A rental firm wants a tracked, remote-controlled demolition machine with its own hydraulic breaker, for stripping floors, walls and ceilings inside buildings where a person with a hand breaker would be at risk. Each week it goes to a new crew. They will drive it through doorways, let rubble fall on it, pry with the tool and drag its supply cable. Wear parts must be few in kind and quick to change at the depot.

It runs from the site's mains and works indoors and out, in dust and rain. Loss of the radio signal or a press of the stop button must stop all motion, and releasing the stop must not restart it.

We have a general fabrication and machining shop. Outside firms supply castings, forgings, mouldings, formed plastics, printing, rubber, gears, heat treatment, coating, electronics and hydraulics.

| Need | Target or limit |
|---|---|
| Volume | 200 a year |
| Doorway, clear width | 860 mm |
| Corridor in which it can brace itself and work | 2.0 m wide |
| Mass with breaker | 1300 kg at most |
| Reach of the tool point from the machine's turning centre | at least 3.3 m |
| Ceiling height it can break | at least 3.5 m |
| Tool mass carried | 175 kg |
| Feed force at the point | 4 kN |
| Blow energy | at least 225 J |
| Travel | at least 2 km/h; slopes of 25° |
| Supply | 400 V, three phases, 32 A socket to IEC 60309; 19.5 kW motor power |
| Continuous breaking | in air up to 35 °C |
| Tool change | one person, 10 minutes, hand tools |
| Build cost | EUR 50,000 at most |

---

**Narrow through the door, wide at work**

The doorway and the reach pull against each other. To steer by radio through 860 mm I want 40 mm a side, so tracks and body stay within 780 mm. Now I stretch the arm sideways with a 175 kg tool. The tool's weight acts about 3.1 m from the turning centre, and I allow 180 kg for the arm. About the track's edge, 0.39 m out, that is some 6.2 kN m of tipping moment. The other 810 kg hold only 7.95 kN × 0.39 m = 3.1 kN m. Ballast to cure that would break the mass limit, so the machine needs outriggers.

Four folding legs put the feet 714 mm from the middle. The tipping moment falls to about 5.0 kN m and the holding moment rises to 5.7. The legs swing 118.5°, which brings the raised feet back inside the track width. Each leg is a box of two bent 8 mm halves in S355, with its 70/40 cylinder inside, out of the rubble. If two feet carry the whole machine, each leg needs 5.7 kN × 0.443 m = 2.5 kN m, and the cylinder gives 4, or 9 kN at the foot. Over a front corner one foot would bear about 12 kN while the point pushes 4 kN against a ceiling 1.7 m out, so the push must be limited there. The leg housings bolt to the chassis ends. Two 20 mm dowels, 282 mm apart, take the foot's moment and load: at 9 kN, 9 kN × 0.714 m / 0.282 m + 9 kN / 2 = 27 kN on the nearer one, or 87 MPa in shear.

On a 25° slope each track pulls 2.4 kN at a 149 mm sprocket radius, or 360 N m. Bought hub motors give 600 N m, with spring brakes and counterbalance valves for the way down.

**Where the power goes**

Putting motor and pump on the turret would counterweight the arm. But oil would still have to cross the slewing joint, down to tracks and legs, and motor, coupling housing and pump are 765 mm long in line. Turned crosswise they would fill the passage width. They therefore lie low in the chassis, only the turret turns, and oil goes up through a three-passage rotary union. The price is the lost counterweight.

The 18 cm³ pump at 2930 rpm gives 52.7 l/min, and somewhat less near its 180 bar, where the torque limiter cuts in. The main feed is DN12, where the oil runs at 6.9 m/s. The tank fits between pump and front wall and holds only about 20 l, less than half a minute's flow. Cooling thus falls to the cooler behind the rear grille: 8 kW at 0.2 kW/K puts the oil 40 K above the air, or 75 °C on a 35 °C day.

The turret runs on a bought ball ring with 114 teeth of module 4, driven by a 19-tooth pinion. The motor's 480 N m becomes up to 2.9 kN m, and I count on 2.5. Bringing the stretched arm, about 2050 kg m², to 36°/s in 0.6 s takes 2.1 kN m. The arm's 7.5 kN m of tilting moment, or about 11 with a 4 kN push against a ceiling, adds under 7 kN to the worst of the inner race's twenty M12 screws.

**An arm that moves its own elbow**

A two-part arm saves a cylinder, but every point it works at then fixes where its elbow stands. With three parts, a short first arm of 720 mm swings from 48° to 138° and carries the elbow about 1.0 m fore and aft. Arms of 1185 and 820 mm follow. The reach is 128 + 482 + 1185 + 820 + 1086 = 3.70 m.

Torque needed, with the tool stretched out, against torque given at 180 bar:

- Arm 1: under 7.5 kN m, even if its cylinder carried everything; 9.1 given.
- Arm 2: about 5.4 kN m; 10.2 given.
- Arm 3: about 2.5 kN m; 7.0 given.
- Tool tilt: about 0.9 kN m; 2.0 given.

Load-holding valves on the barrels act as brakes, so a burst hose doesn't drop the arm.

Cast arms would need patterns and machining for 200 sets a year. The cost limit favours boxes welded from laser-cut S355 and bored after welding. Arm 2 ends in two forks, so its sides are 12 mm S690QL; the other arms have 8 mm S355. All main pivots share one 35 mm pin diameter, and every welded boss takes the same bronze bush. The largest cylinder pushes 69 kN, which puts 33 MPa on two bushes 30 mm long. The depot stocks one bush size for the bosses. On the arm's pins a cap drives a slit sleeve up a taper, so the pin can't work loose in its fork; set screws hold the two pins in the tool mount.

**The breaker**

The piston weighs 5.3 kg. Oil at 120 bar acts on a net 327 mm² and gives 3.92 kN. Hot nitrogen at about 14 bar on the 50 mm tail adds 2.75 kN. Over a 40 mm stroke that is 267 J before losses, and I expect 260. Piston, bushes and the three main blocks are hardened 42CrMo4. Four waisted M16 studs clamp the blocks, and rubber buffers hold them in a welded casing, so the arm doesn't take the blows metal to metal. The accumulator has its own armoured pod with a screwed cover.

The tool's bracket hooks over the front pin of the mount, swings up against the rear one and is locked by a 25 mm pin with a linch pin. The power hoses part at flat-face couplers on arm 2.

**Skin, wires and hoses**

Front and rear covers are 4 mm steel, because they meet door frames and rubble. The hoods and engine covers have deep shapes. Injection tools that size can't be paid back by 200 sets, so they are thermoformed ASA, trimmed on a router. The lamp bezels are printed in nylon powder, which needs no tool.

The mains cable comes in over a raised arm at the rear, clear of the tracks, to a cabinet on rubber mounts with a padlockable switch on its lid. Two identical controllers, one on the chassis and one on the turret, drive the valves and are joined by CAN. A safety relay drops contactor and soft starter on a stop, and closes again only on a reset pulse from the transmitter. The hoses that pass the elbow lie in loose loops under the hood and rise beside arm 1 through guard bars.

**Building and servicing it**

Weldments are bored and painted first. Tracks, legs and slew ring follow. Motor, pump and tank are built on the belly plate and raised into the chassis as one unit, and a hatch gives access to the pump's hoses. Then come valves, cabinet, turret, the arm from the base outward, breaker, hoses and covers.

**Check against the brief**

- Doorway: met, 780 mm with legs raised.
- Corridor: met. It stands 1583 mm wide, but the feet sweep about 1.77 m on their way down.
- Mass: 1165 kg is budgeted against 1300, but not yet shown. The parts' masses must be added up before release, and the machine weighed.
- Reach: 3.70 m, to be held to 3.3 m with this breaker; that it stands there is to be tested. Ceiling: met, about 4.3 m with arm 2 at 60°.
- Tool of 175 kg: missed until the machine can guard itself against tipping. The cylinders carry the tool throughout. Stretched fully ahead, it tips with 5.3 kN m against 5.0 if the rest is centred on the slew axis. Only the masses behind that axis keep it down, so this is to be tested. With the point at 3.3 m a drooping tool can still tip it, so the tool's weight must stay within 2.7 m, where it lies when the tool is level. That leaves 5.3 − 1.72 × 0.4 = 4.6 kN m, a thin margin that is to be tested too. The controllers must stop the weight there, keep the arm folded ahead until all four feet bear, and keep the feet down until it is folded again. An angle sensor in the rotary union tells them where the turret points. They also need angle sensors on the arm and load sensors in the legs, which the model below doesn't have, and this holds up its release. Still to be worked out are seats for them out of the rubble, leads that can cross the moving joints, and a larger box for the chassis controller, whose eight cable ways are all taken.
- Feed of 4 kN: on the floor the weight of arm and tool helps, but at worst only a tenth is to spare. With the breaker upright 2.7 m to the side, the push lifts with 4 × 3.41 = 13.7 kN m about the far feet, against about 15 from estimated masses; to be tested. Against a ceiling it holds only out to about 1.5 m ahead, 1.7 m to the side and 1.2 m over a front corner; beyond that it is missed, because the far feet lift first or, over the corner, the near leg's cylinder is overloaded. The controllers must cut the push before a second foot unloads or any foot bears over 9 kN, which takes the same load sensors; one alone may lift when the arm points over a corner. Can the buyer accept that radius, since the machine can drive closer? High walls are to be tested.
- Blow energy: 260 J expected, to be tested.
- Travel: 267°/s at the sprocket gives 2.5 km/h, met. Grip on a 25° slope is to be tested. The nose must face uphill there, on the way up and down, since the arm folded ahead could tip the machine forward. The tag on the supply cable tells each new crew so.
- Supply: breaking at 130 bar takes 11.4 kW of oil power and suits the socket. The full 19.5 kW draws about 35 A, more than the socket gives. The 24 V supply, up to 480 W, takes some 2 A of the 32. A torque limiter on the pump holds the motor to the other 30 A, about 19.5 × 30 / 35 = 16.7 kW, or 54 N m at 2930 rpm, and costs some speed; to be tested.
- Continuous breaking at 35 °C, stop behaviour and tool change: to be tested.
- Dust and rain: the controllers' boxes are IP66 and the cable glands IP68. The cabinet has a lid gasket but no rating yet, and needs a dust and spray test before release.
- Wear parts: one bush serves every boss; how quickly the depot changes bushes, tracks and breaker parts is to be timed.
- Cost: not costed. Parts and shop hours for 200 a year must be set against the EUR 50,000 before release. Welded plate, one pivot size, formed covers and catalogue hydraulics serve it.

The weakest steel is in arm 2's forks. Slewing the point against rubble below floor level may twist them to about 340 MPa, close to yield for S355. That estimate needs a strain-gauge test. Since crews pry with the tool, arm 2's sides are S690QL, whose 690 MPa is twice that stress; it costs more, needs its own weld procedure and doesn't help the welds against fatigue, which must still be checked.

design.py (build123d, millimetres) builds the pieces and their assembly, and ends with product, the parts list, where each made piece names the folder of its shop programs. Its other words: bodies: what moves as one, the first standing still; joins: how the copies of a body hold; joints: a tree, each at 0 in the pose drawn; stops: copies that meet at the end of a range; loops: pins that close a linkage; couples: gears, screws, belts and cables; followers: pushed along until they touch; cables: drawn only; order: each copy with the way it comes from, and how far; show: about six seconds of the product at work; digs: goes into the ground; yearly: how many are made in a year; spec: the ratings, loads, sizes and flows of such a product; drives: what moves each axis; tools: tool points with their payload; tolerances: datums, sizes and fits that matter, by piece. Part 1 of 6:

FILE: design.py
"""Tracked electro-hydraulic demolition robot of the one-tonne class, with outriggers, slewing turret, three-part arm and breaker."""
import functools
import math

from build123d import *


def polar(centre, radius, angle):
    return (centre[0] + radius * math.cos(math.radians(angle)), centre[1] + radius * math.sin(math.radians(angle)))


def heading(a, b):
    return math.degrees(math.atan2(b[1] - a[1], b[0] - a[0]))


def on_link(pivot, angle, point):
    """A point given along and across a link, in the plane of the link's pivot."""
    return polar(polar(pivot, point[0], angle), point[1], angle + 90)


def circle_of(count, diameter, start=0, centre=(0, 0)):
    return [polar(centre, diameter / 2, start + 360 * k / count) for k in range(count)]


def grid(xs, ys):
    return [(x, y) for x in xs for y in ys]


def both(value):
    return (-value, value)


def symmetric(half):
    """An outline from its half at positive x."""
    return [*half, *[(-p[0], *p[1:]) for p in reversed(half)]]


CENTRE = [(0, 0)]

# Materials and finishes
S355, S690, S235, WEAR, CRMO, C45 = "structural steel S355", "structural steel S690QL", "mild steel S235", "wear steel 450 HB", "alloy steel 42CrMo4", "steel C45"
YELLOW, GREY, BLACK, ZINC = "#eba90f paint", "#46545c paint", "#17191c paint", "zinc steel"
YELLOW_ASA = "#eba90f plastic"
EDGE_BREAK = 0.3  # long sheets that a hand meets are brushed before they are coated, small ones tumbled
SHORT_EDGE = 25  # on shorter edges, at bends and their reliefs, the break isn't drawn

# Pivots: all links share one pin diameter, bush, boss and cap
PIN_D, PIN_PLAY, PIN_HEAD_D, PIN_HEAD_H = 35, 0.06, 52, 6
BUSH_D, BUSH_L, BUSH_PRESS, BUSH_BORE = 42, 30, 0.09, 35.1  # pressing in closes the bore by 0.07
GREASEWAY_D, GREASE_OUTLET_D, GREASE_OUTLET_AT = 6.8, 4, 20  # the outlet lies so far before the middle of the pin
TAPER_D, TAPER_L, SLEEVE_L, SLEEVE_PROUD = 30, 12, 11, 0.8  # the cap drives a slit sleeve up the pin's taper, which locks the pin in its fork
DUST_SEAL_W = 4
BUSH_SEAT = DUST_SEAL_W + BUSH_L
SET_SCREW_L, POCKET_D, POCKET_R = 25, 8.2, 11  # pins without caps are locked by set screws that reach into pockets
BOSS_D, BOSS_L, BOSS_RELIEF_D = 65, 112, 38
COLLAR_D = 62
WELD_GAP = 0.4
BOSS_HOLE = BOSS_D + WELD_GAP
FORK_Y, FORK_T = 57, 15  # inner face and thickness of a fork round a boss
CLEAR = {5: 5.5, 6: 6.6, 8: 9, 10: 11, 12: 13.5}  # ISO 273 medium
WASHER_T, RING_WASHER_T, LARGE_WASHER_T = 1.6, 2.5, 3
COVER_HOLE = 10  # ISO 273 coarse, for M8 through formed covers
END_TAP_DEPTH = 28

# Hydraulic cylinders
ROD_D, EYE_D, EYE_W, EYE_HUB_D = 40, 62, 46, 48
CYL_FLOOR, PISTON_L, GLAND_L = 42, 28, 32
HOLDING_VALVE, HOLDING_VALVE_H, PORT_INSET = (95, 45), 11, 10  # its ends from the gland, its height on the barrel, and its G3/8 ports from its edges
PIPE_D, PIPE_START, PIPE_BEND_R, PIPE_RUN = 12, 110, 24, 40  # steel pipe 12 x 1.5 on the arm's cylinders
GUARD_T = 3
GUARD_SCREWS = [(-50, -14), (-50, 14)]
SHOE_T, SHOE_WALL, SHOE_PLAY, SHOE_Y, SHOE_SCREW_Y = 15, 9, 0.4, 38, 27  # a shoe under the far end of each guard slides on the barrel

# Tracks: rubber track 180 x 72 x 36
TRACK_Y, TRACK_W, TRACK_PITCH, TRACK_LINKS, SPROCKET_TEETH = 300, 180, 72, 36, 13
TRACK_R, BELT_R, RUN_R, GUIDE_R = 170, 156, 138, 114  # tread, belt, running face, tips of the guide lugs
GUIDE_Y = (16, 36)
GUIDE_RAIL, GUIDE_STAGGER = 40, 14  # the lugs are horns of the steel cores; staggered left and right, their tops make one rail
AXLE_Z = 119 + TRACK_R
SPROCKET = (-496, AXLE_Z)
TRACK_SPAN = (TRACK_LINKS - SPROCKET_TEETH) * TRACK_PITCH / 2
IDLER = (SPROCKET[0] + TRACK_SPAN, AXLE_Z)
SPROCKET_T, HUB_D, IDLER_T, IDLER_HUB_D, IDLER_HUB_L = 20, 150, 30, 90, 80  # the idler fills the way between the guide lugs, and lies on the belt's steel cores
HUB_SPIGOT_D = 140
SPROCKET_BOLTS, HUB_MOTOR_BOLTS = circle_of(8, 184, 22.5), circle_of(6, 172)
ROLLER_R, ROLLER_L, ROLLER_WAIST_R, ROLLER_PITCH = 59, 112, 33, 123
ROLLERS = [(-89 + k * ROLLER_PITCH, AXLE_Z - RUN_R + ROLLER_R) for k in (-1, 0, 1)]
RAIL_TREAD_R, ROLLER_FLANGE_R = ROLLER_R - (RUN_R - GUIDE_R), 49
BEARING_BORE, BEARING_D, BEARING_W, SHIM_T = 25, 52, 15, 0.5  # 6205-2RS; shims take up what the welded frame strays
BEARING_GRIP, AXLE_PLAY = 0.012, 0.014  # a side, the middle of N7 in the turning wheel; across, the middle of g6 on the standing axle
BEARING_SINK, WHEEL_SEAL_D, WHEEL_SEAL_W, WHEEL_FLOAT = 9, 32, 7, 0.2  # a shaft seal and its grease lie before each bearing
FRAME_Y, FRAME_T, FRAME_REAR, FRAME_TOP, FRAME_BOTTOM = 59, 8, -305, 338, 188
FRAME_SIDE = [(FRAME_REAR, FRAME_BOTTOM), (105, FRAME_BOTTOM, 10), (125, 208, 10), (375, 208, 20), (408, 240, 20), (408, 312, 20), (385, FRAME_TOP, 20), (FRAME_REAR, FRAME_TOP)]
CHEVRON_Z, CHEVRON_H, CHEVRON_W, CHEVRON_X = 282, 40, 46, (-105, -33)
ACCESS_X, ACCESS_Z, ACCESS_T, ACCESS_SCREWS = (100, 236), (216, 328), 3, [(117, 274), (219, 274)]
YOKE_X, YOKE_T, YOKE_H, ABUTMENT_X, YOKE_RAIL, YOKE_PLAY = 168, 15, 74, 96, (15, 20), 1  # its arms slide between the frame's sides, its top and two rails
YOKE_Y, YOKE_GUIDE_Z, YOKE_GUIDE_END = FRAME_Y - YOKE_PLAY - YOKE_T, YOKE_H / 2 + YOKE_PLAY, 375
YOKE_SINK_D, YOKE_SINK = 30, 9  # the axle's bolts lie below the sliding faces
ABUTMENT_T, TENSIONER_D, TENSIONER_STROKE, TENSIONER_OUT = 12, 32, 60, 36  # let right in, the idler frees a new track; the rest of the stroke takes up stretch

# Chassis
CHASSIS_Y, CHASSIS_T, BELLY_Z, BELLY_T, BELLY_X = 197, 8, 253, 6, (-600, 500)
DECK_Z, DECK_T, DECK_OPENING = 497, 8, (-572, 500)
DECK_TOP = DECK_Z + DECK_T
RING_DECK_Z, RING_DECK_T, RING_DECK_X = 575, 20, (-205, 292)
LEG_X = {"rear": -810, "front": 630}
HOUSING_Y, HOUSING_T = 52, 12
END_FLANGE_T, END_FLANGE_BOLTS = 12, symmetric([(172, 342), (172, 386), (110, 366)])
DOWEL_D, DOWEL_L, DOWEL_GRIP, DOWEL_PLAY, END_FLANGE_DOWELS = 20, 40, 0.03, 0.1, symmetric([(141, 364)])  # they take the foot's moment and shear
CHASSIS_X = (LEG_X["rear"] + HOUSING_Y + HOUSING_T + END_FLANGE_T, LEG_X["front"] - HOUSING_Y - HOUSING_T - END_FLANGE_T)
LEDGE, LEDGE_X, LEDGE_SCREWS = 20, (-380, 480), (-360, -90, 190, 460)
BELLY_SCREWS = grid(LEDGE_SCREWS, both(CHASSIS_Y - LEDGE / 2))
HATCH_BARS_X, BELLY_OPENING_Y = (-70, 280), 145  # the way to pump, coupling, union and slew motor
BELLY_HATCH_SCREWS = grid(HATCH_BARS_X, both(110))
BODY_Y, BODY_REAR, BODY_FRONT, BODY_CORNER_X, BODY_NOSE_Y = 370, -700, 523, 330, 270
COVER_T, COVER_R, SEAM_Z, NOSE_Z, SHELF_Z, HUMP_Z, BROW_X = 4, 10, 572, 590, 702, 800, 450
RAIL_T, RAIL_Z, COVER_SCREW_Z = 8, (545, 606), 591
REAR_COVER_SCREWS, ENGINE_COVER_SCREWS, FRONT_COVER_SCREWS = ([(x, COVER_SCREW_Z) for x in xs] for xs in ((-505,), (-435, -5), (62,)))
TAIL_SCREWS, COOLER_SCREWS = ([(y, COVER_SCREW_Z) for y in both(half)] for half in (345, 310))
NOSE_ANGLE = heading((BODY_FRONT, NOSE_Z), (BROW_X, SHELF_Z))
NOSE = Plane((BODY_FRONT, 0, NOSE_Z), (0, 1, 0), (math.sin(math.radians(NOSE_ANGLE)), 0, -math.cos(math.radians(NOSE_ANGLE))))
NOSE_SCREWS = [(y, 22) for y in both(245)]

# Outriggers, in the end view: outward from the middle, and up from the floor
LEG_HINGE, LEG_ANCHOR, FOOT_PIN, LEG_SWING = (271, 335), (245, 425), (695, 106), 118.5
LEG_MOUTH, LEG_TOE, LEG_Y, LEG_T, LEG_R, LEG_EAR_D, LEG_COLLAR_T = (462, 362), (768, 118), 73, 8, 15, 90, 7  # the plate wants a wider bend
LEG_FLOOR_T, LEG_FLOOR_START = 5, (370, 229)  # the floor ties the ears together as near the hinge as the housing lets it swing
LEG_SLOPE = heading(LEG_MOUTH, LEG_TOE)
LEG_GRIP = 2 * (LEG_Y + LEG_COLLAR_T)
LASHING_SLOT = (606, 158)
FOOT_L, FOOT_W, FOOT_T, PAD_H = 155, 176, 10, 30
FOOT_AT = (1583 - FOOT_L) / 2
PAD_SCREWS, PAD_WEB, PAD_SLEEVE_D, PAD_SLEEVE_L = grid(both(40), both(45)), 9, 16, 10
FLAP_HINGE, FLAP_T, FLAP_Y, FLAP_PIN_D, FLAP_TUBE_D = (118, 495), 3, LEG_Y + 4, 16, 25
HOUSING_TOP, HOUSING_ARCH, HOUSING_HALF = 486, 337, TRACK_Y + TRACK_W / 2  # as wide as the tracks
FLAP_SWING, FLAP_HEEL = 98, (4, 30)  # the heel meets the housing before the flap's dead point, so that its weight brings it back
HATCH_Z, HATCH_L, HATCH_H = 410, 290, 122
HATCH_SCREWS = grid(both(107), (HATCH_Z - 34, HATCH_Z + 34))
LEG_BORE, LEG_BARREL_D, LEG_HOSE_WAY, LEG_HOSE_WAY_D, NIPPLE_ANGLE = 70, 80, (95, 435), 50, -70
ANCHOR_COLLAR_T, ANCHOR_SCREW_ANGLE = 20, 90

# Power unit: IEC 132 B35 motor, SAE A pump and tank on the belly plate
MOUNT_H, COOLER_FLANGE_T = 25, 8
COOLER_X, COOLER_Y, COOLER_Z, COOLER_T, FAN_D, FAN_H, FAN_PITCH = BODY_REAR + COVER_T + RAIL_T, 290, (575, 750), 63, 167, 42, 185  # 0.2 kW a kelvin; steady breaking puts 8 kW into the oil
COOLER_PORT_Y, COOLER_PORT_Z, COOLER_PORT_D, COOLER_PORT_L = 322, (632, 680), 40, 48
MOTOR_X, MOTOR_Z = -125, BELLY_Z + BELLY_T + MOUNT_H + 132
MOTOR_FEET = grid((-89, -267), both(108))
MOTOR_BOLTS, PUMP_BOLTS, BELL_L, PUMP_PILOT_D = circle_of(4, 265, 45), circle_of(2, 106.4), 140, 82.55
TANK_X, TANK_Y, TANK_Z, TANK_T, TANK_R, TANK_LID_T = (300, 484), 168, (BELLY_Z + BELLY_T + LEDGE, 622), 3, 4, 8  # the floor runs up to the front wall
TANK_FEET_X, TANK_FEET_Y = (330, 450), both(130)
FILTER_AT, BREATHER_AT, SENSOR_AT, SUCTION_AT = (365, -90), (350, 30), (350, 110), (0, 400)
FILTER_SCREWS, SUCTION_D = circle_of(2, 90, 90), 32 + WELD_GAP
LEAK_AT, LEAK_D, DRAIN_AT, DRAIN_BOSS_T, DRAIN_WAY_D = (-50, 470), 12, (390, 0), 12, 40

# Slew: four-point ball ring, pinion and rotary union
SLEW_MODULE, RING_TEETH, PINION_TEETH, GEAR_W, BACKLASH = 4, 114, 19, 32, 0.4
RING_SEAT, TURRET_SEAT, PILOT_PLAY = 5, 3, 0.1  # both rings are centred in recesses that are milled after welding and left bare
RING_DECK_CLAMPS, TURRET_DECK_CLAMPS = grid(both(160), both(170)), circle_of(4, 540, 45)  # holes that hold the decks on the mill, and then drain them
RING_Z, RING_H, RING_STEP, RACE_D, RING_BORE, RING_SPIGOT_D = RING_DECK_Z + RING_DECK_T - RING_SEAT, 50, 8, 368, 290, 440
INNER_RING_BOLTS, OUTER_RING_BOLTS = circle_of(20, 324, 9), circle_of(20, 408, 9)
PINION_AT = tuple(SLEW_MODULE * (RING_TEETH + PINION_TEETH) / 2 * f(math.radians(30)) for f in (math.cos, math.sin))
SLEW_PILOT_D, SLEW_SHAFT_D, SLEW_KEY_W, SLEW_MOTOR_TURN, SLEW_MOTOR_BOLTS = 82.55, 32, 10, 135, circle_of(2, 106.4)  # SAE J744 A
PINION_HUB_D, PINION_HUB_L = 60, 13
UNION_D, UNION_SPOOL_D, UNION_BOLTS, UNION_TOP = 110, 70, circle_of(4, 140, 45), 118
UNION_PORT = (-30, 692)  # x and z of the spool's pressure and return ports
UNION_DRIVE = (-70, 0)  # a screw's head in a fork turns the spool, and leaves it free to float

# Valves and electrics
VALVE_PITCH, CHASSIS_SECTIONS, TURRET_SECTIONS = 40, 7, 6
CHASSIS_VALVE_AT, TURRET_VALVE_AT, FOOT_LIFT = (20, 312), (0, -194), 12
CHASSIS_PORTS, TURRET_PORTS, PORT_FACE = (22, 48), (28, 56), 50  # heights of the two rows of work ports, and how far they stand out
HOSE_WAY_W, FEED_WAY_D, HOSE_END_L = 26, 34, 65  # the stiff hose ends pass straight through the chassis wall
CHASSIS_INLET_X = CHASSIS_VALVE_AT[0] + (CHASSIS_SECTIONS + 1) * VALVE_PITCH / 2
TURRET_INLET_Z, TURRET_INLET_PITCH = 52, 36  # pressure and return lie side by side in the turret block's rear end
CABINET_AT, CABINET_X, CABINET_Y, CABINET_H, CABINET_T, ISOLATOR_H = (-482, 0), 70, 285, 160, 3, 50
CABINET_Z = DECK_TOP + ISOLATOR_H
CABINET_FEET = grid(both(40), both(258))
LID_SCREW_X, LID_SCREW_Y, LID_GAP, GASKET_T = both(50), CABINET_Y + 24, 5, 7
CABINET_LID_SCREWS, LID_Z = grid(LID_SCREW_X, both(LID_SCREW_Y)), CABINET_H + LID_GAP
GLAND_HOLE, MAINS_GLAND_HOLE, GLAND_NUT_H, CLINCH_D = 20.5, 32.5, 5, 6.4
CABINET_GLANDS = {"motor": (1, -235, 120), "mains": (1, 250, 50), "thermistor": (1, -185, 120), "earth": (1, -185, 60), "controller": (1, -130, 120), "CAN": (1, -90, 120),
                  "turret": (1, 80, 120), "stop": (-1, 266, 132), "fans": (-1, -92, 132), "antenna": (-1, 92, 132)}  # one cable each: front or back, y and z
MAINS_GLANDS = ("motor", "mains")
SWITCHGEAR = {"Contactor": (0, 45, 90, 96), "Safety relay": (38, 23, 100, 96), "Radio receiver": (76, 45, 70, 96), "Power supply": (142, 65, 127, 124), "Circuit breaker": (212, 45, 92, 96)}  # y, width, height, length
SWITCH_AT, SWITCH_SHAFT, SWITCH_HAND_HOLE = (0, SWITCHGEAR["Circuit breaker"][0]), 6, 110  # the main switch's handle stands on the lid, under a capped hole in the left engine cover
STARTER_Y, STARTER_SIZE, STARTER_FOOT_T, STARTER_TERMINALS = -150, (54, 187, 153), 4, (70, 95)  # it lies lengthwise on the floor
STARTER_SCREWS = grid([0], (STARTER_Y - 87, STARTER_Y + 87))
DIN_RAIL_Y, DIN_RAIL_SCREWS = (-28, 242), grid([0], (0, 212))
EARTH_STUDS, CHASSIS_EARTH, EARTH_LUG_T = [(-48, -200), (48, -225)], (-350, -255), 2
BOARD_L, BOARD_W, BOARD_T, STANDOFF_H = 140, 100, 1.6, 12
BOARD_HOLES = grid(both(BOARD_L / 2 - 5), both(BOARD_W / 2 - 5))
DRIVER_BOX_AT, DRIVER_BOX_FEET, DRIVER_BOX_SCREWS = (-36, 175), grid(both(102), [0]), grid(both(82), both(57))
CHASSIS_BOX_AT, DRIVER_BOX_WAYS = (-175, -282), (-38, -13, 13, 38)

# Covers on the chassis
BAND_Y, BAND_Z, TAIL_TOP_X, REAR_SPLIT_X, FRONT_SPLIT_X, COVER_GAP = 325, 752, -660, -572, 140, 3
CREASE_Y, CREASE_Z = 335, 672
OPENING_R, HOLLOW = 304, [(378, SHELF_Z), (450, HUMP_Z)]  # round the turret: opening, and the hollow that the hood swings in
ENGINE_COVER_EDGE = [(REAR_SPLIT_X + COVER_GAP, 721), (-481, 709, 8), (-488, 661, 8), (-531, 654), (-453, SEAM_Z)]
ENGINE_COVER_FRONT = [(12, SEAM_Z), (FRONT_SPLIT_X - COVER_GAP, CREASE_Z)]
GRILLE_D, GRILLE_PITCH, ENGINE_COVER_DRAFT = 18, 22, 1.2  # 60 % open
CABLE_ARM_Y, CABLE_ARM_T, CABLE_FOOT_X, CABLE_FOOT_T = 36, 5, (-652, -576), 6
CABLE_ARM_TOP = [(-548, 850), (-548, 918), (-888, 1018)]
CABLE_ARM_UNDER = [(-912, 952), (-632, 842)]
CABLE_FOOT_SCREWS, CABLE_ENTRY, CABLE_ROLLER = grid((-636, -592), both(58)), (-606, 0), (-905, 972)
CABLE_ENTRY_D, CABLE_GRIP_AT, CABLE_GRIP_ANGLE, COVER_LEDGE_T = 46, (-740, 918), 150, 8
TAG_AT = (-1010, -200, 862)
STOP_BUTTON_AT = (-615, 220)

# Turret and hood
TURRET_Z, TURRET_T, TURRET_R = RING_Z + RING_H + RING_STEP - TURRET_SEAT, 20, 300
TURRET_RIM_T, TURRET_RIM_H, TURRET_DRAINS = 3, 40, grid([-255], both(125))  # the rim rises through the covers, and a V-ring closes the gap
TURRET_TOP = TURRET_Z + TURRET_T
LIFT_HOSE_WAY, LIFT_HOSE_WAY_D = (188, 703), 56  # the lift cylinder's hoses rise between the cheeks, where arm 1 cannot pinch them
HOOD_Z, HOOD_Y, HOOD_SLOT_Y, HOOD_REAR, HOOD_T, HOOD_EDGE_R = 710, 325, 105, -440, 4, 14
HOOD_CHIN = [(356, 685), (506, 890)]  # radius and height of the cone under it
HOOD_BROW = [(404, 815), (344, 985)]  # radius and height of the leaning front
HOOD_CROWN, HOOD_FALL = [(-480, 996), (79, 972), (440, 862)], 6
HOOD_SCREWS, HOOD_LATCH = [(105, 778), (138, 778)], (0, 745)
HOOD_NOTCHES = [[(x - 9, HOOD_Z - 10, 7), (x + 9, HOOD_Z - 10, 7), (x + 9, HOOD_Z + 16, 8), (x - 9, HOOD_Z + 16, 8)] for x in (0, 246)]
NOSE_NOTCH, NOSE_NOTCH_D, CEMENT_GAP = (-148, HOOD_Z + 7), 18, 0.1
HOOD_CHEEK, HOOD_CHEEK_T = [(236, 933), (300, 914), (361, 892, 10), (390, 815, 14), (390, 752, 14), (378, 735, 3), (350, 770, 20), (236, 890, 6)], 3  # it closes the nose toward the arm
LAMP_TURN, LAMP_FLOOR, LAMP_WINDOW = 36, 345, [(-92, 872, 7), (70, 860, 7), (80, 805, 7), (-62, 810, 7)]
LAMP_OPENING = [(240, 874, 7), (353, 862, 7), (369, 803, 7), (282, 808, 7)]  # in the side view
LAMP_SCREWS = grid((-25, 35), [836])
TRIM_T = 2
HOOD_POSTS, HOOD_POST_Y, POST_D = {"Rear": (-208, 326), "Front": (200, 263)}, 140, 25  # place and length

ARM1_FOOT, ARM1_L, ARM1_ANGLE, ARM1_SWING = (128, 730), 720, 104.5, (-56.5, 33.5)
ARM2_L, ARM2_ANGLE, ARM2_SWING = 1185, 18.5, (-52, 78)
ARM3_L, ARM3_ANGLE, ARM3_SWING = 820, -30, (-45, 55)
MOUNT_L, MOUNT_ANGLE, TOOL_SWING = 190, 0, (-70, 80)
ROCKER_L, TOOL_LINK_L = 278, 195
REACH_BASE, LIFT_BASE = (-130, 774), (248, 735)  # cylinder pins in the turret
HORN, LIFT_EYE, FOLD_BASE = (753, 82), (272, -72), (460, -90)  # along and across arms 1 and 2
FOLD_EYE, TILT_BASE, ROCKER_PIVOT, TILT_EYE = (152, -172), (20, 105), (716, 0), (187, 55)  # along and across arm 3 and the rocker
ARM_T, WEB_T, WEB_R, NARROW_Y = 8, 6, 14, 44
ARM2_T = 12  # the sides of arm 2 stand out as a fork at each end
ARM2_TOP, ARM2_FLOOR = [(60, 33), (ARM2_L - 48, 30)], -36  # undersides of its webs
ARM2_BENDS = [(145, 137), (ARM2_L - 85, 68)]  # place and heading of the bottom web's ends, which close the box behind the forks
ARM2_VENT_D, ARM2_VENT_U = 6, 200  # vents and drains the box
LONG_GRIP, SHORT_GRIP = 2 * (FORK_Y + FORK_T), 2 * (NARROW_Y + ARM_T + LEG_COLLAR_T)
ARM2_GRIP = 2 * (FORK_Y + ARM2_T + LEG_COLLAR_T)
ARM_BORE, ARM_BARREL_D, LIFT_BORE, LIFT_BARREL_D = 63, 73, 70, 80  # fold and tilt cylinders; reach and lift cylinders
LIFT_LENGTHS = (557, 897)
TURRET_EYE_PLAY = 2  # end play of the cylinders' eyes between the welded turret cheeks
GUARD_PAD, LIFT_GUARD_PAD = 40, 45
GUARD_L = {"Reach guard": 490, "Lift guard": 510, "Rod guard": 480}  # the lift cylinder has one channel for two
BARREL_GUARD_X, BARREL_GUARD_Y, BARREL_GUARD_PAD = (14, 340), 50, 49  # on the fold and tilt cylinders the rod's guard slides into a second one on the barrel
BARREL_GUARD_SCREWS = grid((26, 48), both(12))
BARREL_GUARD_SLOTS, BARREL_GUARD_SLOT = [(197, 10), (250, -16)], (130, 12)
COUPLER_U, COUPLER_T, COUPLER_D = 845, 6, 30
COUPLERS = [(108, -18), (108, -86)]  # outward and up, on the bracket
AIR_COUPLER, AIR_COUPLER_L = (-130, -54), 175  # site air, plugged in here, keeps dust out of the breaker's front head
HOSE_BAR_U, TILT_HOSE_WAY, TILT_HOSE_WAY_D = 300, (90, 21), 26

# Breaker: x across it, z up its axis, from the point of the axis that lies beside the wrist pin
BREAKER_ANGLE, BREAKER_OFFSET, TIP_Z = 12, 80, -1086
HEAD_Z, HEAD_T, HEAD_X, HEAD_Y, HEAD_CHEEK_Y = -142, 15, 135, 135, FORK_Y + FORK_T + 0.5
HEAD_BOLTS, HEAD_CHEEK_T, BRACKET_LOBES = grid((-115, -82, 82, 115), both(119)), 20, (64, 50)  # a socket clears the cheeks' fillet welds
HEAD_WELD_LAND = 12
TOOL_GRIP = 2 * (HEAD_CHEEK_Y + HEAD_CHEEK_T)
# Hitch: the tool pins stay in the mount; a tool hooks on the ends of the front one, swings up against the rear one, and is locked by the hitch pin
TOOL_PINS = {(0, 0): 200, (MOUNT_L, 0): -20}  # on the mount, with the angle of their set screws
HITCH_PIN, HITCH_PIN_D, HITCH_PLAY, LINCH_PIN_D, LINCH_PIN_AT = (55, -75), 25, 0.4, 6, TOOL_GRIP + 3.8
CASING_Y, CASING_T, CASING_WALL_T, CASING_TOP, NOSE_Z0, NOSE_T = 86, 10, 8, HEAD_Z - HEAD_T, -685, 50
CASING_EDGE = [(64, NOSE_Z0), (64, -585), (104, -290), (104, CASING_TOP)]
CASING_RIB_Y, CASING_RIB_H, CASING_RIB_Z, CASING_VENTS = 55, 22, (-385, -205), grid([0], (-200, -260))
WINDOW_X, WINDOW_Z, WINDOW_R, RIM_W, RIM_T, WINDOW_SCREWS = 54, (-330, -250), 34, 13, 6, [(-41, -272), (41, -272), (0, -314)]
BLOCK_W, BACK_HEAD_Z, CYLINDER_Z, FRONT_HEAD_Z = 100, -308, -562, -673  # square bar, and the lower end of each block
TIE_RODS, TIE_ROD_L, TIE_ROD_TOP, TIE_ROD_THREAD, TIE_ROD_HOLE, TIE_ROD_TAP = grid(both(36), both(36)), 450, CASING_TOP + 17, 32, 17, 36
BUFFER_W, BUFFER_T, TOP_BUFFER_T, COVER_BUFFER_T = 80, 6, 18, 16
LOW_BUFFER_Z, HIGH_BUFFER_Z, COVER_BUFFER_X, COVER_BUFFER_Z = -632, -202, 28, (-298, -252)

# Percussion mechanism. Oil always presses under the piston's lands and lifts it against the nitrogen. At the top the lower land opens the pilot groove,
# which throws the spool: oil from the accumulator then also presses on the larger face above the lands, and strikes. From just before the blow down to the step the waist
# drains the pilot groove, so the spool falls back however far the point runs on. Without feed the piston rests on the cylinder's step, shuts the pressure groove and leaves the moil point free.
STEEL_D, SHANK_D, ANVIL_D, STEEL_TOP, SHOULDER_Z, STEEL_TRAVEL = 45, 50, 40, -558, -593, 16
RAM_D, LAND_D, TAIL_D, PISTON_PLAY, PISTON_LIFT, HAMMER_STROKE, OVERRUN = 54, 60, 50, 0.06, 15, 40, 8
PISTON_TRAVEL = PISTON_LIFT + HAMMER_STROKE + OVERRUN
PISTON_Z, LAND_Z, WAIST_Z = (STEEL_TOP + STEEL_TRAVEL - PISTON_LIFT, -260), (-445, -364), (-407, -377)  # at rest
GUIDE_Z, CHAMBER_Z, CHAMBER_D, SPIGOT_Z, CUSHION_Z = -488, -340, 74, -320, LAND_Z[1] + PISTON_LIFT + HAMMER_STROKE
GAS_ROOM_D, GAS_ROOM_Z, CHARGE_PORT = 72, (-263, -196), (15, -206)  # nitrogen at 12 bar
PORT_D, PRESSURE_PORT, CHAMBER_PORT, ACCUMULATOR_D = 18, (-5, -424), (15, -330), 120
DUCT_D, PILOT_DUCT, DRAIN_DUCT, LEAK_DUCT, VENTS = 5, (-22, -389), (22, -377), (22, -460), [(0, -520), (0, -281)]
ACCUMULATOR_AT, AIR_PORT = (0, PRESSURE_PORT[1]), (0, -535)
ACCUMULATOR_SCREWS, ACCUMULATOR_FOOT_T, ACCUMULATOR_SPIGOT = grid(both(18), both(70)), 18, (25, 6)  # the spigot takes the recoil, the screws the oil's pressure
POD_OPENING, POD_OUTSIDE = [(8, 65), (60, 36)], [(8, 77), (60, 58)]  # the armoured pod over the accumulator: height and radius of its arcs
POD_RIM_T, POD_COVER_T, POD_SCREWS = 20, 6, grid(both(33), both(93))
SEAL_GROOVE_W, SEAL_GROOVE_H, WIPER_Z, RAM_SEAL_Z, TAIL_SEAL_Z, GAS_SEAL_Z = 4.2, 5.5, -481, -471, -292, -270  # grooves ISO 7425-2
SPIGOT_PLAY = 0.04  # ground spigots line the three blocks up
SPIGOT_SEAL, SPIGOT_SEAL_Z, PORT_SEAL, CHAMBER_SEAL, SEAL_POCKET = (71, 2), -314, (24, 2), (32, 2), 1.5  # bore and cord
PORT_SEALS = [PRESSURE_PORT, (-30, PILOT_DUCT[1]), (29, DRAIN_DUCT[1]), (29, LEAK_DUCT[1])]
VALVE_SEAT, VALVE_T, VALVE_X, VALVE_Z, VALVE_RELIEF = BLOCK_W / 2 - 0.2, 32, 60, (-480, -247), 1  # the seats of valve and accumulator are ground
VALVE_SCREWS, VALVE_SCREW_SEAT, VALVE_SCREW_SINK_D = [(-21, -356), (12, -356), (19, -406), (-21, -450)], VALVE_T - 8.5, 14
GALLERY_D, PILOT_GALLERY_D, SUPPLY_X, RETURN_X, PILOT_X, PORT_TAP, PORT_STUD = 18.5, 12.5, PRESSURE_PORT[0], 35, -39, 17, 12
VALVE_DUCTS = [(x, z) for x, (_, z) in zip((PILOT_X, RETURN_X, RETURN_X), PORT_SEALS[1:])]
GALLERIES = [(GALLERY_D, 20, SUPPLY_X, VALVE_Z[1], PRESSURE_PORT[1] - 10), (GALLERY_D, 20, RETURN_X, VALVE_Z[1], CHAMBER_PORT[1] - 12),  # drill, thread, x, mouth and end
             (PILOT_GALLERY_D, 14, PILOT_X, VALVE_Z[0], CHAMBER_PORT[1] - 6), (PILOT_GALLERY_D, 14, RETURN_X, VALVE_Z[0], CHAMBER_PORT[1] - 11)]
SPOOL_D, SPOOL_HEAD_D, SPOOL_LAND, SPOOL_TRAVEL, SPOOL_X, SPOOL_STEP_X = 18, 22, 12, 10, (-46, 48), -12
SPOOL_SLOT_L, SPOOL_SLOT_DEPTH, HOSE_FITTING_H = 30, 27, 28
TOOL_BUSH_D, TOOL_BUSH_SEAT_D, TOOL_BUSH_PRESS, TOOL_BUSH_Z, TOOL_BUSH_COLLAR = 78, 62, 0.05, (-795, -654), 14
THRUST_BUSH_D, THRUST_BUSH_Z, BUSH_PIN_D, BUSH_PIN, TOOL_NIPPLE = 70, (-612, STEEL_TOP), 8, (33, -664), (0, -644)
RETAINER_D, RETAINER_AT, LOCK_PIN_D, LOCK_PIN_L, LOCK_PIN = 16, (26.5, -630), 10, 200, (-72, -630)

# Hoses and cables, by outside diameter
FEED_HOSE_D, TOOL_HOSE_D, RETURN_HOSE_D = 22, 20, 24  # for the pump's full flow: DN12, compact DN12 and DN16
ARM_HOSE_D, HOSE_D = 17, 13  # compact DN10 to the arm's cylinders, DN6 to legs, tracks and slew
LEAK_HOSE_D, SIGNAL_HOSE_D, SUCTION_HOSE_D, WRAP_D = 16, 8, 40, 48
BIGHT_Y, BIGHT_Z, BIGHT_R = 300, 748, 72  # each arm hose has over 300 to spare under the hood, which full reach draws out through the hose bar
BIGHTS = {1: (911, 56, -50), 2: (894, 78, -16), 3: (875, 102, 6), 4: (853, 124, 27)}  # by valve section: height on the right, x at the arm, x through the cheeks
MAINS_D, CORE_D, BOND_D, HARNESS_D, LEAD_D, WIRE_D = 18, 4, 6, 7, 5, 3  # H07RN-F 4G6, cores of 6 mm2, earth bond of 10 mm2, wires of 2.5 mm2


def outline(corners):
    """A face from corners (x, y) or (x, y, radius)."""
    points, runs = [Vector(*c[:2]) for c in corners], []
    for k, (p, corner) in enumerate(zip(points, corners)):
        if len(corner) < 3 or not corner[2]:
            runs.append([p])
            continue
        a, b = (points[k - 1] - p).normalized(), (points[(k + 1) % len(points)] - p).normalized()
        half, r = math.acos(a.dot(b)) / 2, corner[2]
        runs.append([p + a * (r / math.tan(half)), p + (a + b).normalized() * (r / math.sin(half) - r), p + b * (r / math.tan(half))])
    return joined(runs)


def lugs(circles):
    """A face wrapped anticlockwise round circles (x, y, radius); a negative radius is a hollow, none a sharp corner."""
    circles = [(*c, 0)[:3] for c in circles]
    out = [heading(a, b) - math.degrees(math.acos((a[2] - b[2]) / math.dist(a[:2], b[:2]))) for a, b in zip(circles, circles[1:] + circles[:1])]
    runs = []
    for k, c in enumerate(circles):
        sweep = (out[k] - out[k - 1]) % 360 - 360 * (c[2] < 0)
        runs.append([Vector(*polar(c, c[2], out[k - 1] + sweep * f)) for f in ((0, 0.5, 1) if c[2] else (0,))])
    return joined(runs)


def joined(runs):
    edges = []
    for run, following in zip(runs, runs[1:] + runs[:1]):
        edges += [Edge.make_three_point_arc(*run)] if len(run) == 3 else []
        edges += [Edge.make_line(run[-1], following[0])] if (run[-1] - following[0]).length > 1e-6 else []
    face = Face(Wire(edges))
    return face if face.normal_at().Z > 0 else -face


def strip(path, t, r):
    """Section of a bent strip: one face follows the path, and the metal lies to its left."""
    near, far = [], []
    for k, p in enumerate(path):
        before = heading(*path[max(k - 1, 0):][:2])
        turn = (heading(p, path[k + 1]) - before + 180) % 360 - 180 if 0 < k < len(path) - 1 else 0
        near.append((*p, (r + t * (turn > 0)) * bool(turn)))
        far.append((*polar(p, t / math.cos(math.radians(turn / 2)), before + turn / 2 + 90), (r + t * (turn < 0)) * bool(turn)))
    return outline(near + far[::-1])


def folded(t, r, inside, facets, beside=(), edge=0):
    """Sheet folded from flat facets, given by corners on its outer skin. Each facet is bent from the first earlier one
    that shares an edge with it; other shared edges, also those with the facets beside, are corner seams. edge: the break on the free edges of facets and bends."""
    every = [*facets, *beside]
    rims = [[frozenset(tuple(round(v, 3) for v in p[:3]) for p in pair) for pair in zip(f, f[1:] + f[:1])] for f in every]
    normals = []
    for f in every:
        a, b, c = (Vector(*p[:3]) for p in f[:3])
        n = (b - a).cross(c - a).normalized()
        normals.append(n if n.dot(a - Vector(inside)) > 0 else -n)
    parent = {k: next(j for j in range(k) if set(rims[j]) & set(rims[k])) for k in range(1, len(facets))}
    solids, hinge = [], {}
    for k, f in enumerate(facets):
        plane = Plane(f[0][:3], z_dir=normals[k])
        flat = [plane.to_local_coords(Vector(*p[:3])) for p in f]
        sense = math.copysign(1, sum(a.cross(b).Z for a, b in zip(flat, flat[1:] + flat[:1])))
        lines, others = [], [next((j for j in range(len(every)) if j != k and rim in rims[j]), None) for rim in rims[k]]
        for a, b, j in zip(flat, flat[1:] + flat[:1], others):
            way, back = (b - a).normalized(), 0
            if j is not None:
                half = math.tan(math.radians(normals[k].get_angle(normals[j])) / 2)
                back = (r + t) * half if parent.get(k) == j or parent.get(j) == k else t * half + (WELD_GAP if j < len(facets) else 0.03)
            lines.append((a + Vector(-way.Y, way.X) * (sense * back), way))
        corners = [p + u * ((q - p).cross(v).Z / u.cross(v).Z) for (p, u), (q, v) in zip(lines[-1:] + lines, lines)]
        hinge.update({(k, j): [plane.from_local_coords(c) for c in ends] for j, *ends in zip(others, corners, corners[1:] + corners[:1])})
        leaf = Solid.extrude(plane * outline([(c.X, c.Y, *p[3:]) for c, p in zip(corners, f)]), normals[k] * -t)
        folds = [(hinge[k, j][0] + hinge[k, j][1]) / 2 for j in others if j is not None and (parent.get(k) == j or parent.get(j) == k)]
        free = [rim for rim in leaf.edges().filter_by(plane) if all((rim @ 0.5 - p).cross(normals[k]).length > 1e-3 for p in folds)]
        solids.append(leaf.chamfer(edge, None, free) if edge else leaf)
    for k, j in parent.items():
        way, start = normals[j].cross(normals[k]).normalized(), hinge[j, k][0]
        spans = [sorted((p - start).dot(way) for p in hinge[key]) for key in ((j, k), (k, j))]
        low, high = max(s[0] for s in spans), min(s[1] for s in spans)
        relief = [t * any(abs((p - start).dot(way) - end) < 1e-3 and (p - start).cross(way).length < 1e-3 for i in range(len(facets))
                          if i != k and (parent.get(i) == j or parent.get(j) == i) for p in hinge[j, i]) for end in (low, high)]
        a, b = start + way * (low + relief[0]), start + way * (high - relief[1])
        section = Face(Wire.make_polygon([a, b, b - normals[j] * t, a - normals[j] * t]))
        section = section.chamfer_2d(edge, edge, section.vertices()) if edge else section
        solids.append(Solid.revolve(section, normals[j].get_angle(normals[k]), Axis(a - normals[j] * (r + t), way)))
    return solids[0].fuse(*solids[1:], tol=1e-4).clean()


def flipped(facet):
    return [(p[0], -p[1], *p[2:]) for p in facet]


def at_y(y, corners):
    return [(p[0], y, *p[1:]) for p in corners]


def holes(diameter, centres):
    """Round holes in the open sketch."""
    with Locations(*centres):
        Circle(diameter / 2, mode=Mode.SUBTRACT)


def rounds(diameter, centres, start, end, plane=Plane.XY, mode=Mode.ADD):
    """Round bosses in the open part, from start to end along the plane's normal."""
    add([Solid.make_cylinder(diameter / 2, abs(end - start), Plane(plane.from_local_coords((*c, min(start, end))), plane.x_dir, plane.z_dir)) for c in centres], mode=mode)


def bores(diameter, centres, start, end, plane=Plane.XY):
    rounds(diameter, centres, start, end, plane, Mode.SUBTRACT)


def block(xs, ys, zs, radius=0, mode=Mode.ADD):
    """A block in the open part, its upright edges rounded."""
    face = outline([(xs[0], ys[0], radius), (xs[1], ys[0], radius), (xs[1], ys[1], radius), (xs[0], ys[1], radius)])
    add(Solid.extrude(Pos(0, 0, zs[0]) * face, (0, 0, zs[1] - zs[0])), mode=mode)


def cut_edges(part, *diameters, longer_than=SHORT_EDGE):
    """The square edges round both faces of the open sheet piece: its outline, its cut-outs, and its round holes of these diameters."""
    normals = {}
    for face in part.faces():
        for rim in face.edges():
            if round(2 * rim.radius, 2) in diameters if rim.is_closed else round(rim.length, 2) > longer_than:
                normals.setdefault(rim, []).append(face.normal_at(rim @ 0.5))
    return [rim for rim, pair in normals.items() if abs(pair[0].dot(pair[-1])) < 0.1]


def break_edges(rims, size):
    """Chamfers them in the open part; size 0 leaves the piece as it comes off laser and brake."""
    if size:
        chamfer(rims, size)


def profile(corners):
    """Half section (radius, z) of a turned piece."""
    return Plane.XZ * outline(corners)


def groove(radius, root_d, z, width):
    """Half section of a square groove round a shaft, from below."""
    return [(radius, z - width / 2), (root_d / 2, z - width / 2), (root_d / 2, z + width / 2), (radius, z + width / 2)]


def end_tap(size, z, way, depth=END_TAP_DEPTH):
    """Half section of a tapped hole in a shaft's end, from the drill's point to the mouth."""
    return [(0, z + way * (depth + 0.3 * size)), (size / 2, z + way * depth), (size / 2, z)]


def screw(size, length, head_d, head_h, key, head="cap"):
    with BuildPart() as part:
        if head == "hex":
            with BuildSketch():
                RegularPolygon(key / 2, 6, major_radius=False)
            extrude(amount=head_h)
            revolve(profile([(0, 0), (head_d / 2, 0), (head_d / 2, head_h - 1), (key / 2 - 0.5, head_h), (0, head_h)]), Axis.Z, mode=Mode.INTERSECT)
        else:
            crown = [(head_d / 2, 0.9 * head_h), (head_d / 2 - 0.1 * head_h, head_h)] if head == "cap" else [(head_d / 2, 0.2 * head_h), (0.42 * head_d, 0.6 * head_h, size / 2), (0.23 * head_d, head_h)]
            revolve(profile([(0, 0), (head_d / 2, 0), *crown, (0, head_h)]), Axis.Z)
            with BuildSketch(Plane.XY.offset(head_h)):
                RegularPolygon(key / 2, 6, major_radius=False)
            extrude(amount=-0.55 * head_h, mode=Mode.SUBTRACT)
        rounds(size, CENTRE, -length, 0)
    return part.part


def make_hex_bolt_m12():
    return screw(12, 25, 21, 7.5, 18, "hex")


def make_flange_bolt_m12():
    return screw(12, 30, 21, 7.5, 18, "hex")


def make_ring_screw_m12():
    return screw(12, 50, 18, 12, 10)


def make_ring_bolt_m12():
    return screw(12, 40, 21, 7.5, 18, "hex")


def make_cap_screw_m12():
    return screw(12, 35, 18, 12, 10)


def make_washer_m12():
    return ring(24, 13, RING_WASHER_T)


def make_large_washer_m12():
    return ring(37, 13, LARGE_WASHER_T)


def make_hex_bolt_m10():
    return screw(10, 20, 19, 6.4, 16, "hex")


def make_cap_screw_m10():
    return screw(10, 35, 16, 10, 8)


def make_cap_screw_m8():
    return screw(8, 35, 13, 8, 6)


def make_button_screw_m8():  # locked by a polyamide patch, DIN 267-28: it bears refitting, and liquid lock would crack the ASA covers
    return screw(8, 16, 14, 4.4, 5, "button")


def make_short_button_screw_m8():
    return screw(8, 12, 14, 4.4, 5, "button")


def make_long_button_screw_m8():
    return screw(8, 20, 14, 4.4, 5, "button")


def make_foot_screw_m8():
    return screw(8, 30, 13, 8, 6)


def make_short_bolt_m10():
    return screw(10, 16, 19, 6.4, 16, "hex")


def make_short_screw_m5():
    return screw(5, 8, 8.5, 5, 4)


def make_washer_m5():
    return ring(10, 5.3, 1)


def make_washer_m8():
    return ring(16, 8.4, WASHER_T)


def make_cap_screw_m5():
    return screw(5, 12, 8.5, 5, 4)


def make_board_screw_m3():
    return screw(3, 6, 5.5, 3, 2.5)


def nut(size, flats, height):
    with BuildPart() as part:
        with BuildSketch():
            RegularPolygon(flats / 2, 6, major_radius=False)
            holes(size, CENTRE)
        extrude(amount=height)
    return part.part


def make_grease_nipple():
    with BuildPart() as part:
        add(nut(4, 9, 3))
        revolve(profile([(0, -8), (4, -8), (4, 3), (2.4, 3), (2.4, 5), (3.4, 7, 2), (2, 9.5), (0, 9.5)]), Axis.Z)
    return part.part

def taper(z, way):
    """Half section of a pin's end in a fork whose face lies at z, from the axis outward."""
    tip = z + way * SLEEVE_PROUD
    return [*end_tap(12, tip, way), (TAPER_D / 2, tip), ((PIN_D - PIN_PLAY) / 2, tip + way * TAPER_L)]


def greaseway(mouth, middle):
    """In the open pin: grease goes from a nipple in its end to the room between the bushes."""
    outlet = middle + GREASE_OUTLET_AT
    revolve(profile([*end_tap(GREASEWAY_D, mouth, -1, mouth + 3 - outlet), (0, mouth)]), Axis.Z, mode=Mode.SUBTRACT)
    bores(8, CENTRE, mouth - 13, mouth)
    bores(GREASE_OUTLET_D, [(0, outlet)], 0, PIN_D, Plane.YZ)


def pivot_pin(grip):
    """Headed pin: a cap is bolted to its tip."""
    r, head = (PIN_D - PIN_PLAY) / 2, PIN_HEAD_D / 2
    with BuildPart() as part:
        revolve(profile([*taper(-grip, 1), (r, 0), (head, 0), (head, PIN_HEAD_H - 2), (head - 2, PIN_HEAD_H), (0, PIN_HEAD_H)]), Axis.Z)
        greaseway(PIN_HEAD_H, -grip / 2)
    return part.part


def make_expander_sleeve():
    inside = lambda z: (TAPER_D / 2 + (PIN_D - PIN_PLAY - TAPER_D) / 2 * (-z - 2 * SLEEVE_PROUD) / TAPER_L, z)
    with BuildPart() as part:
        revolve(profile([inside(0), inside(-SLEEVE_L), (PIN_D / 2, -SLEEVE_L), (PIN_D / 2, 0)]), Axis.Z, 354)
    return part.part


def make_dust_seal():
    return ring(BUSH_D, PIN_D - PIN_PLAY, DUST_SEAL_W)


def make_pin_cap():
    r = PIN_HEAD_D / 2
    with BuildPart() as part:
        revolve(profile([(CLEAR[12] / 2, 0), (r, 0), (r, PIN_HEAD_H - 2), (r - 2, PIN_HEAD_H), (CLEAR[12] / 2, PIN_HEAD_H)]), Axis.Z)
    return part.part


def make_pivot_bush():
    r, bore = (BUSH_D + BUSH_PRESS) / 2, BUSH_BORE / 2
    with BuildPart() as part:
        revolve(profile([(bore, 0), (r, 0), (r, BUSH_L - 2), (r - 0.6, BUSH_L), (bore + 0.6, BUSH_L), (bore, BUSH_L - 0.6)]), Axis.Z)
    return part.part


def boss(length):
    half = [(BOSS_D / 2, length / 2 - 1), (BOSS_D / 2 - 1, length / 2), (BUSH_D / 2 + 0.6, length / 2), (BUSH_D / 2, length / 2 - 0.6),
            (BUSH_D / 2, length / 2 - BUSH_SEAT), (BOSS_RELIEF_D / 2, length / 2 - BUSH_SEAT)]
    with BuildPart() as part:
        revolve(profile(half + flipped(half)[::-1]), Axis.Z)
    return part.part


def make_pivot_boss():
    return boss(BOSS_L)


def collar(thickness):
    r = COLLAR_D / 2
    with BuildPart() as part:
        revolve(profile([(PIN_D / 2, 0), (r, 0), (r, thickness - 1), (r - 1, thickness), (PIN_D / 2 + 0.6, thickness), (PIN_D / 2, thickness - 0.6)]), Axis.Z)
    return part.part


def valve_port(outside, stroke, side):
    """A port in the rear face of an arm cylinder's load-holding valve."""
    return CYL_FLOOR + PISTON_L + stroke + GLAND_L - HOLDING_VALVE[0], side * (outside / 2 - PORT_INSET), PORT_INSET - HOLDING_VALVE_H - outside / 2


def cylinder_barrel(bore, outside, stroke, width, pad=0, small_ports=False):
    """Barrel along x from its eye, with gland, load-holding valve, feed pipe, and a pad for the guard."""
    end, r = CYL_FLOOR + PISTON_L + stroke + GLAND_L, outside / 2
    valve_x, valve_z = [end - x for x in HOLDING_VALVE], -r - HOLDING_VALVE_H
    with BuildPart() as part:
        rounds(EYE_D, CENTRE, *both(EYE_W / 2), Plane.XZ)
        rounds(EYE_HUB_D, CENTRE, *both(width / 2), Plane.XZ)
        revolve(outline([(20, 0), (20, 18), (33, r), (end - 3, r), (end, r - 2), (end, ROD_D / 2),
                         (end - GLAND_L, ROD_D / 2), (end - GLAND_L, bore / 2), (CYL_FLOOR, bore / 2), (CYL_FLOOR, 0)]), Axis.X)
        if small_ports:
            block(valve_x, both(20), (valve_z, 3 - r), 4)
            rounds(10, [(0, -r - 2)], PIPE_START, valve_x[0] + 5, Plane.YZ)
        else:
            block(valve_x, both(r), (valve_z, valve_z + 2 * PORT_INSET), 1)
            rounds(PIPE_D, [(0, -r - 1.5)], PIPE_START, valve_x[0] + 5, Plane.YZ)
        if pad:
            block((BARREL_GUARD_X[0] + 2, CYL_FLOOR - 2), both(EYE_W / 2 - 1), (0, pad))
            block((BARREL_GUARD_X[0] + 2, BARREL_GUARD_SCREWS[-1][0] + 10), both(EYE_W / 2 - 1), (bore / 2 + 1, pad))
            bores(8, BARREL_GUARD_SCREWS, pad - 12, pad)
        bores(PIN_D, CENTRE, *both(width), Plane.XZ)
    return part.part


def cylinder_rod(bore, closed, width, pad=0):
    """Rod along -x from its eye, with piston, and a pad for the guard."""
    with BuildPart() as part:
        rounds(EYE_D, CENTRE, *both(EYE_W / 2), Plane.XZ)
        rounds(EYE_HUB_D, CENTRE, *both(width / 2), Plane.XZ)
        rounds(ROD_D - 0.08, CENTRE, CYL_FLOOR - closed, -20, Plane.YZ)
        rounds(bore - 0.08, CENTRE, CYL_FLOOR - closed, CYL_FLOOR + PISTON_L - closed, Plane.YZ)
        if pad:
            block((-62, -20), both(EYE_W / 2 - 1), (-22, 22))
            block((-62, -38), both(EYE_W / 2 - 1), (0, pad))
            bores(8, GUARD_SCREWS, pad - 18, pad)
        else:
            bores(8, CENTRE, 0, EYE_D / 2, Plane.YZ)
        bores(PIN_D, CENTRE, *both(width), Plane.XZ)
    return part.part


def make_chassis_side(edge=EDGE_BREAK):
    rear, front = CHASSIS_X
    with BuildPart() as part:
        with BuildSketch():
            add(outline([(rear, 315), (-690, BELLY_Z, 30), (-625, BELLY_Z, 20), (-570, 184, 40), (-422, 184, 40), (-367, BELLY_Z, 20), (BELLY_X[1] + 8, BELLY_Z, 20), (front, 315), (front, 402),
                         (515, DECK_Z), (DECK_OPENING[1] - 1, DECK_Z), (DECK_OPENING[1] - 1, DECK_TOP + 8), (RING_DECK_X[1] + 40, DECK_TOP + 8, 10), (RING_DECK_X[1] - 8, RING_DECK_Z),
                         (RING_DECK_X[0] + 8, RING_DECK_Z), (RING_DECK_X[0] - 40, DECK_TOP + 8, 10), (DECK_OPENING[0] + 1, DECK_TOP + 8), (DECK_OPENING[0] + 1, DECK_Z), (-605, DECK_Z), (rear, 402)]))
            holes(HUB_SPIGOT_D + 0.5, [SPROCKET])
            holes(CLEAR[12], [on_link(SPROCKET, 0, p) for p in HUB_MOTOR_BOLTS])
            with Locations((CHASSIS_VALVE_AT[0] + VALVE_PITCH / 2, DECK_TOP + sum(CHASSIS_PORTS) / 2)), GridLocations(VALVE_PITCH, 0, CHASSIS_SECTIONS + 1, 1):  # hose ways
                SlotCenterToCenter(CHASSIS_PORTS[1] - CHASSIS_PORTS[0], HOSE_WAY_W, rotation=90, mode=Mode.SUBTRACT)
            holes(FEED_WAY_D, [(CHASSIS_INLET_X, DECK_TOP + CHASSIS_PORTS[0])])
        extrude(amount=CHASSIS_T)
        break_edges(cut_edges(part), edge)
    return part.part


def make_chassis_end(edge=EDGE_BREAK):
    with BuildPart() as part:
        with BuildSketch():
            Rectangle(62, 2 * CHASSIS_Y, align=(Align.MIN, Align.CENTER))
        extrude(amount=BELLY_T)
        break_edges(cut_edges(part), edge)
    return part.part


def make_end_flange(edge=EDGE_BREAK):
    with BuildPart() as part:
        block(both(CHASSIS_Y + CHASSIS_T + 8), (310, 408), (0, END_FLANGE_T), 8)
        bores(CLEAR[12], END_FLANGE_BOLTS, 0, END_FLANGE_T)
        bores(DOWEL_D - DOWEL_GRIP, END_FLANGE_DOWELS, 0, END_FLANGE_T)
        break_edges(cut_edges(part), edge)
    return part.part


def make_flange_dowel():
    r, end = DOWEL_D / 2 + 0.01, DOWEL_L / 2
    half = [(r, end - 3.5), (r - 1, end), (0, end)]
    with BuildPart() as part:
        revolve(profile(half + flipped(half)[::-1]), Axis.Z)
    return part.part


def make_belly_ledge():
    with BuildPart() as part:
        block(LEDGE_X, both(LEDGE / 2), (0, LEDGE))
        bores(10, grid(LEDGE_SCREWS, [0]), 0, LEDGE)
    return part.part


def make_fender_deck():
    y = BODY_Y - COVER_T - 0.05
    half = [(-598.9, -y), (BODY_CORNER_X - 1.2, -y, COVER_R), (BODY_FRONT - COVER_T - WELD_GAP, 2.8 - BODY_NOSE_Y, COVER_R)]
    with BuildPart() as part:
        with BuildSketch():
            add(outline(half + flipped(half)[::-1]))
            with Locations((sum(DECK_OPENING) / 2, 0)):
                Rectangle(DECK_OPENING[1] - DECK_OPENING[0], 2 * (CHASSIS_Y + CHASSIS_T) + WELD_GAP, mode=Mode.SUBTRACT)
            holes(8, [on_link(CABINET_AT, 0, p) for p in CABINET_FEET] + [on_link(CHASSIS_VALVE_AT, 0, p) for p in valve_feet(CHASSIS_SECTIONS)])
            holes(8, [on_link(CHASSIS_BOX_AT, 0, p) for p in DRIVER_BOX_FEET])
            holes(5, [CHASSIS_EARTH])
        extrude(amount=DECK_T)
    return part.part


def make_ring_deck():
    with BuildPart() as part:
        with BuildSketch():
            with Locations((sum(RING_DECK_X) / 2, 0)):
                RectangleRounded(RING_DECK_X[1] - RING_DECK_X[0], 2 * (CHASSIS_Y + CHASSIS_T + 10), 8)
            holes(UNION_D + 0.5, CENTRE)
            holes(10, UNION_BOLTS)
            holes(12, INNER_RING_BOLTS)
            holes(CLEAR[6], RING_DECK_CLAMPS)
            holes(SLEW_PILOT_D + PILOT_PLAY / 2, [PINION_AT])
            holes(CLEAR[12], [on_link(PINION_AT, SLEW_MOTOR_TURN, p) for p in SLEW_MOTOR_BOLTS])
        extrude(amount=RING_DECK_T)
        bores(RACE_D + PILOT_PLAY, CENTRE, RING_DECK_T - RING_SEAT, RING_DECK_T)
    return part.part


def make_skirt(edge=EDGE_BREAK):
    corner, nose = [(BODY_CORNER_X, -BODY_Y, z) for z in (DECK_Z, SEAM_Z - 1)], [(BODY_FRONT, -BODY_NOSE_Y, z) for z in (NOSE_Z - 3, DECK_Z)]
    side = corner + at_y(-BODY_Y, [(BODY_REAR, SEAM_Z - 1), (BODY_REAR, 558), (-606, DECK_Z)])
    level = [(*polar(a, COVER_R + COVER_T, heading(a, b)), a[2]) for a, b in ((corner[1], nose[0]), (nose[0], corner[1]))]  # the top edge runs level through the bends
    cheek = corner + level + nose
    with BuildPart() as part:
        add(folded(COVER_T, COVER_R, (0, 0, SEAM_Z), [nose + flipped(nose)[::-1], cheek, flipped(cheek), side, flipped(side)], edge=edge))
    return part.part


def make_tail_plate(edge=EDGE_BREAK):
    x = BODY_REAR + COVER_T
    with BuildPart() as part:
        extrude(Plane.XZ * strip([(x, RAIL_Z[1]), (x, 558), (-603.35, DECK_Z)], RAIL_T, 14), BODY_Y - COVER_T - 0.05, both=True)
        for y in both(BODY_Y - COVER_T):
            block((x, x + RAIL_T), (y - 2, y + 2), (SEAM_Z - 2, RAIL_Z[1]), mode=Mode.SUBTRACT)
        bores(8, TAIL_SCREWS + COOLER_SCREWS, x, x + RAIL_T, Plane.YZ)
        break_edges([rim for rim in cut_edges(part) if rim.center().Z > SEAM_Z], edge)  # behind the grille; the rest is welded
    return part.part


def make_cover_rail():
    with BuildPart() as part:
        with BuildSketch():
            with Locations((-180, sum(RAIL_Z) / 2)):
                RectangleRounded(720, RAIL_Z[1] - RAIL_Z[0], 8)
            holes(8, REAR_COVER_SCREWS + ENGINE_COVER_SCREWS + FRONT_COVER_SCREWS)
        extrude(amount=RAIL_T)
    return part.part


def make_nose_rail():
    knee = (BODY_FRONT - COVER_T, NOSE_Z - COVER_T * math.tan(math.radians(NOSE_ANGLE - 90) / 2))
    with BuildPart() as part:
        extrude(Plane.XZ * strip([(knee[0], RAIL_Z[0]), knee, polar(knee, 45, NOSE_ANGLE)], RAIL_T, 14), BODY_NOSE_Y - 10, both=True)
        bores(8, NOSE_SCREWS, -COVER_T - RAIL_T - 1, 0, NOSE)
    return part.part


def track_frame_side(outer, edge):
    with BuildPart() as part:
        with BuildSketch():
            add(outline(FRAME_SIDE))
            holes(CLEAR[12], ROLLERS)
            if outer:
                low, high = CHEVRON_Z - CHEVRON_H, CHEVRON_Z + CHEVRON_H
                point = lambda x: [(x, low, 2), (x + CHEVRON_H, CHEVRON_Z, 2), (x, high, 2)]
                add(outline([(-268, high, 3), (-268, low, 3), *point(-131)]), mode=Mode.SUBTRACT)
                add([outline(point(x + CHEVRON_W) + point(x)[::-1]) for x in CHEVRON_X], mode=Mode.SUBTRACT)
                with Locations((sum(ACCESS_X) / 2 - 10, AXLE_Z)):
                    RectangleRounded(56, 50, 8, mode=Mode.SUBTRACT)  # way to the grease nipple
                holes(8, ACCESS_SCREWS)
        extrude(amount=FRAME_T)
        break_edges(cut_edges(part), edge)
    return part.part


def make_track_frame_outer(edge=EDGE_BREAK):
    return track_frame_side(True, edge)


def make_track_frame_inner(edge=EDGE_BREAK):
    return track_frame_side(False, edge)
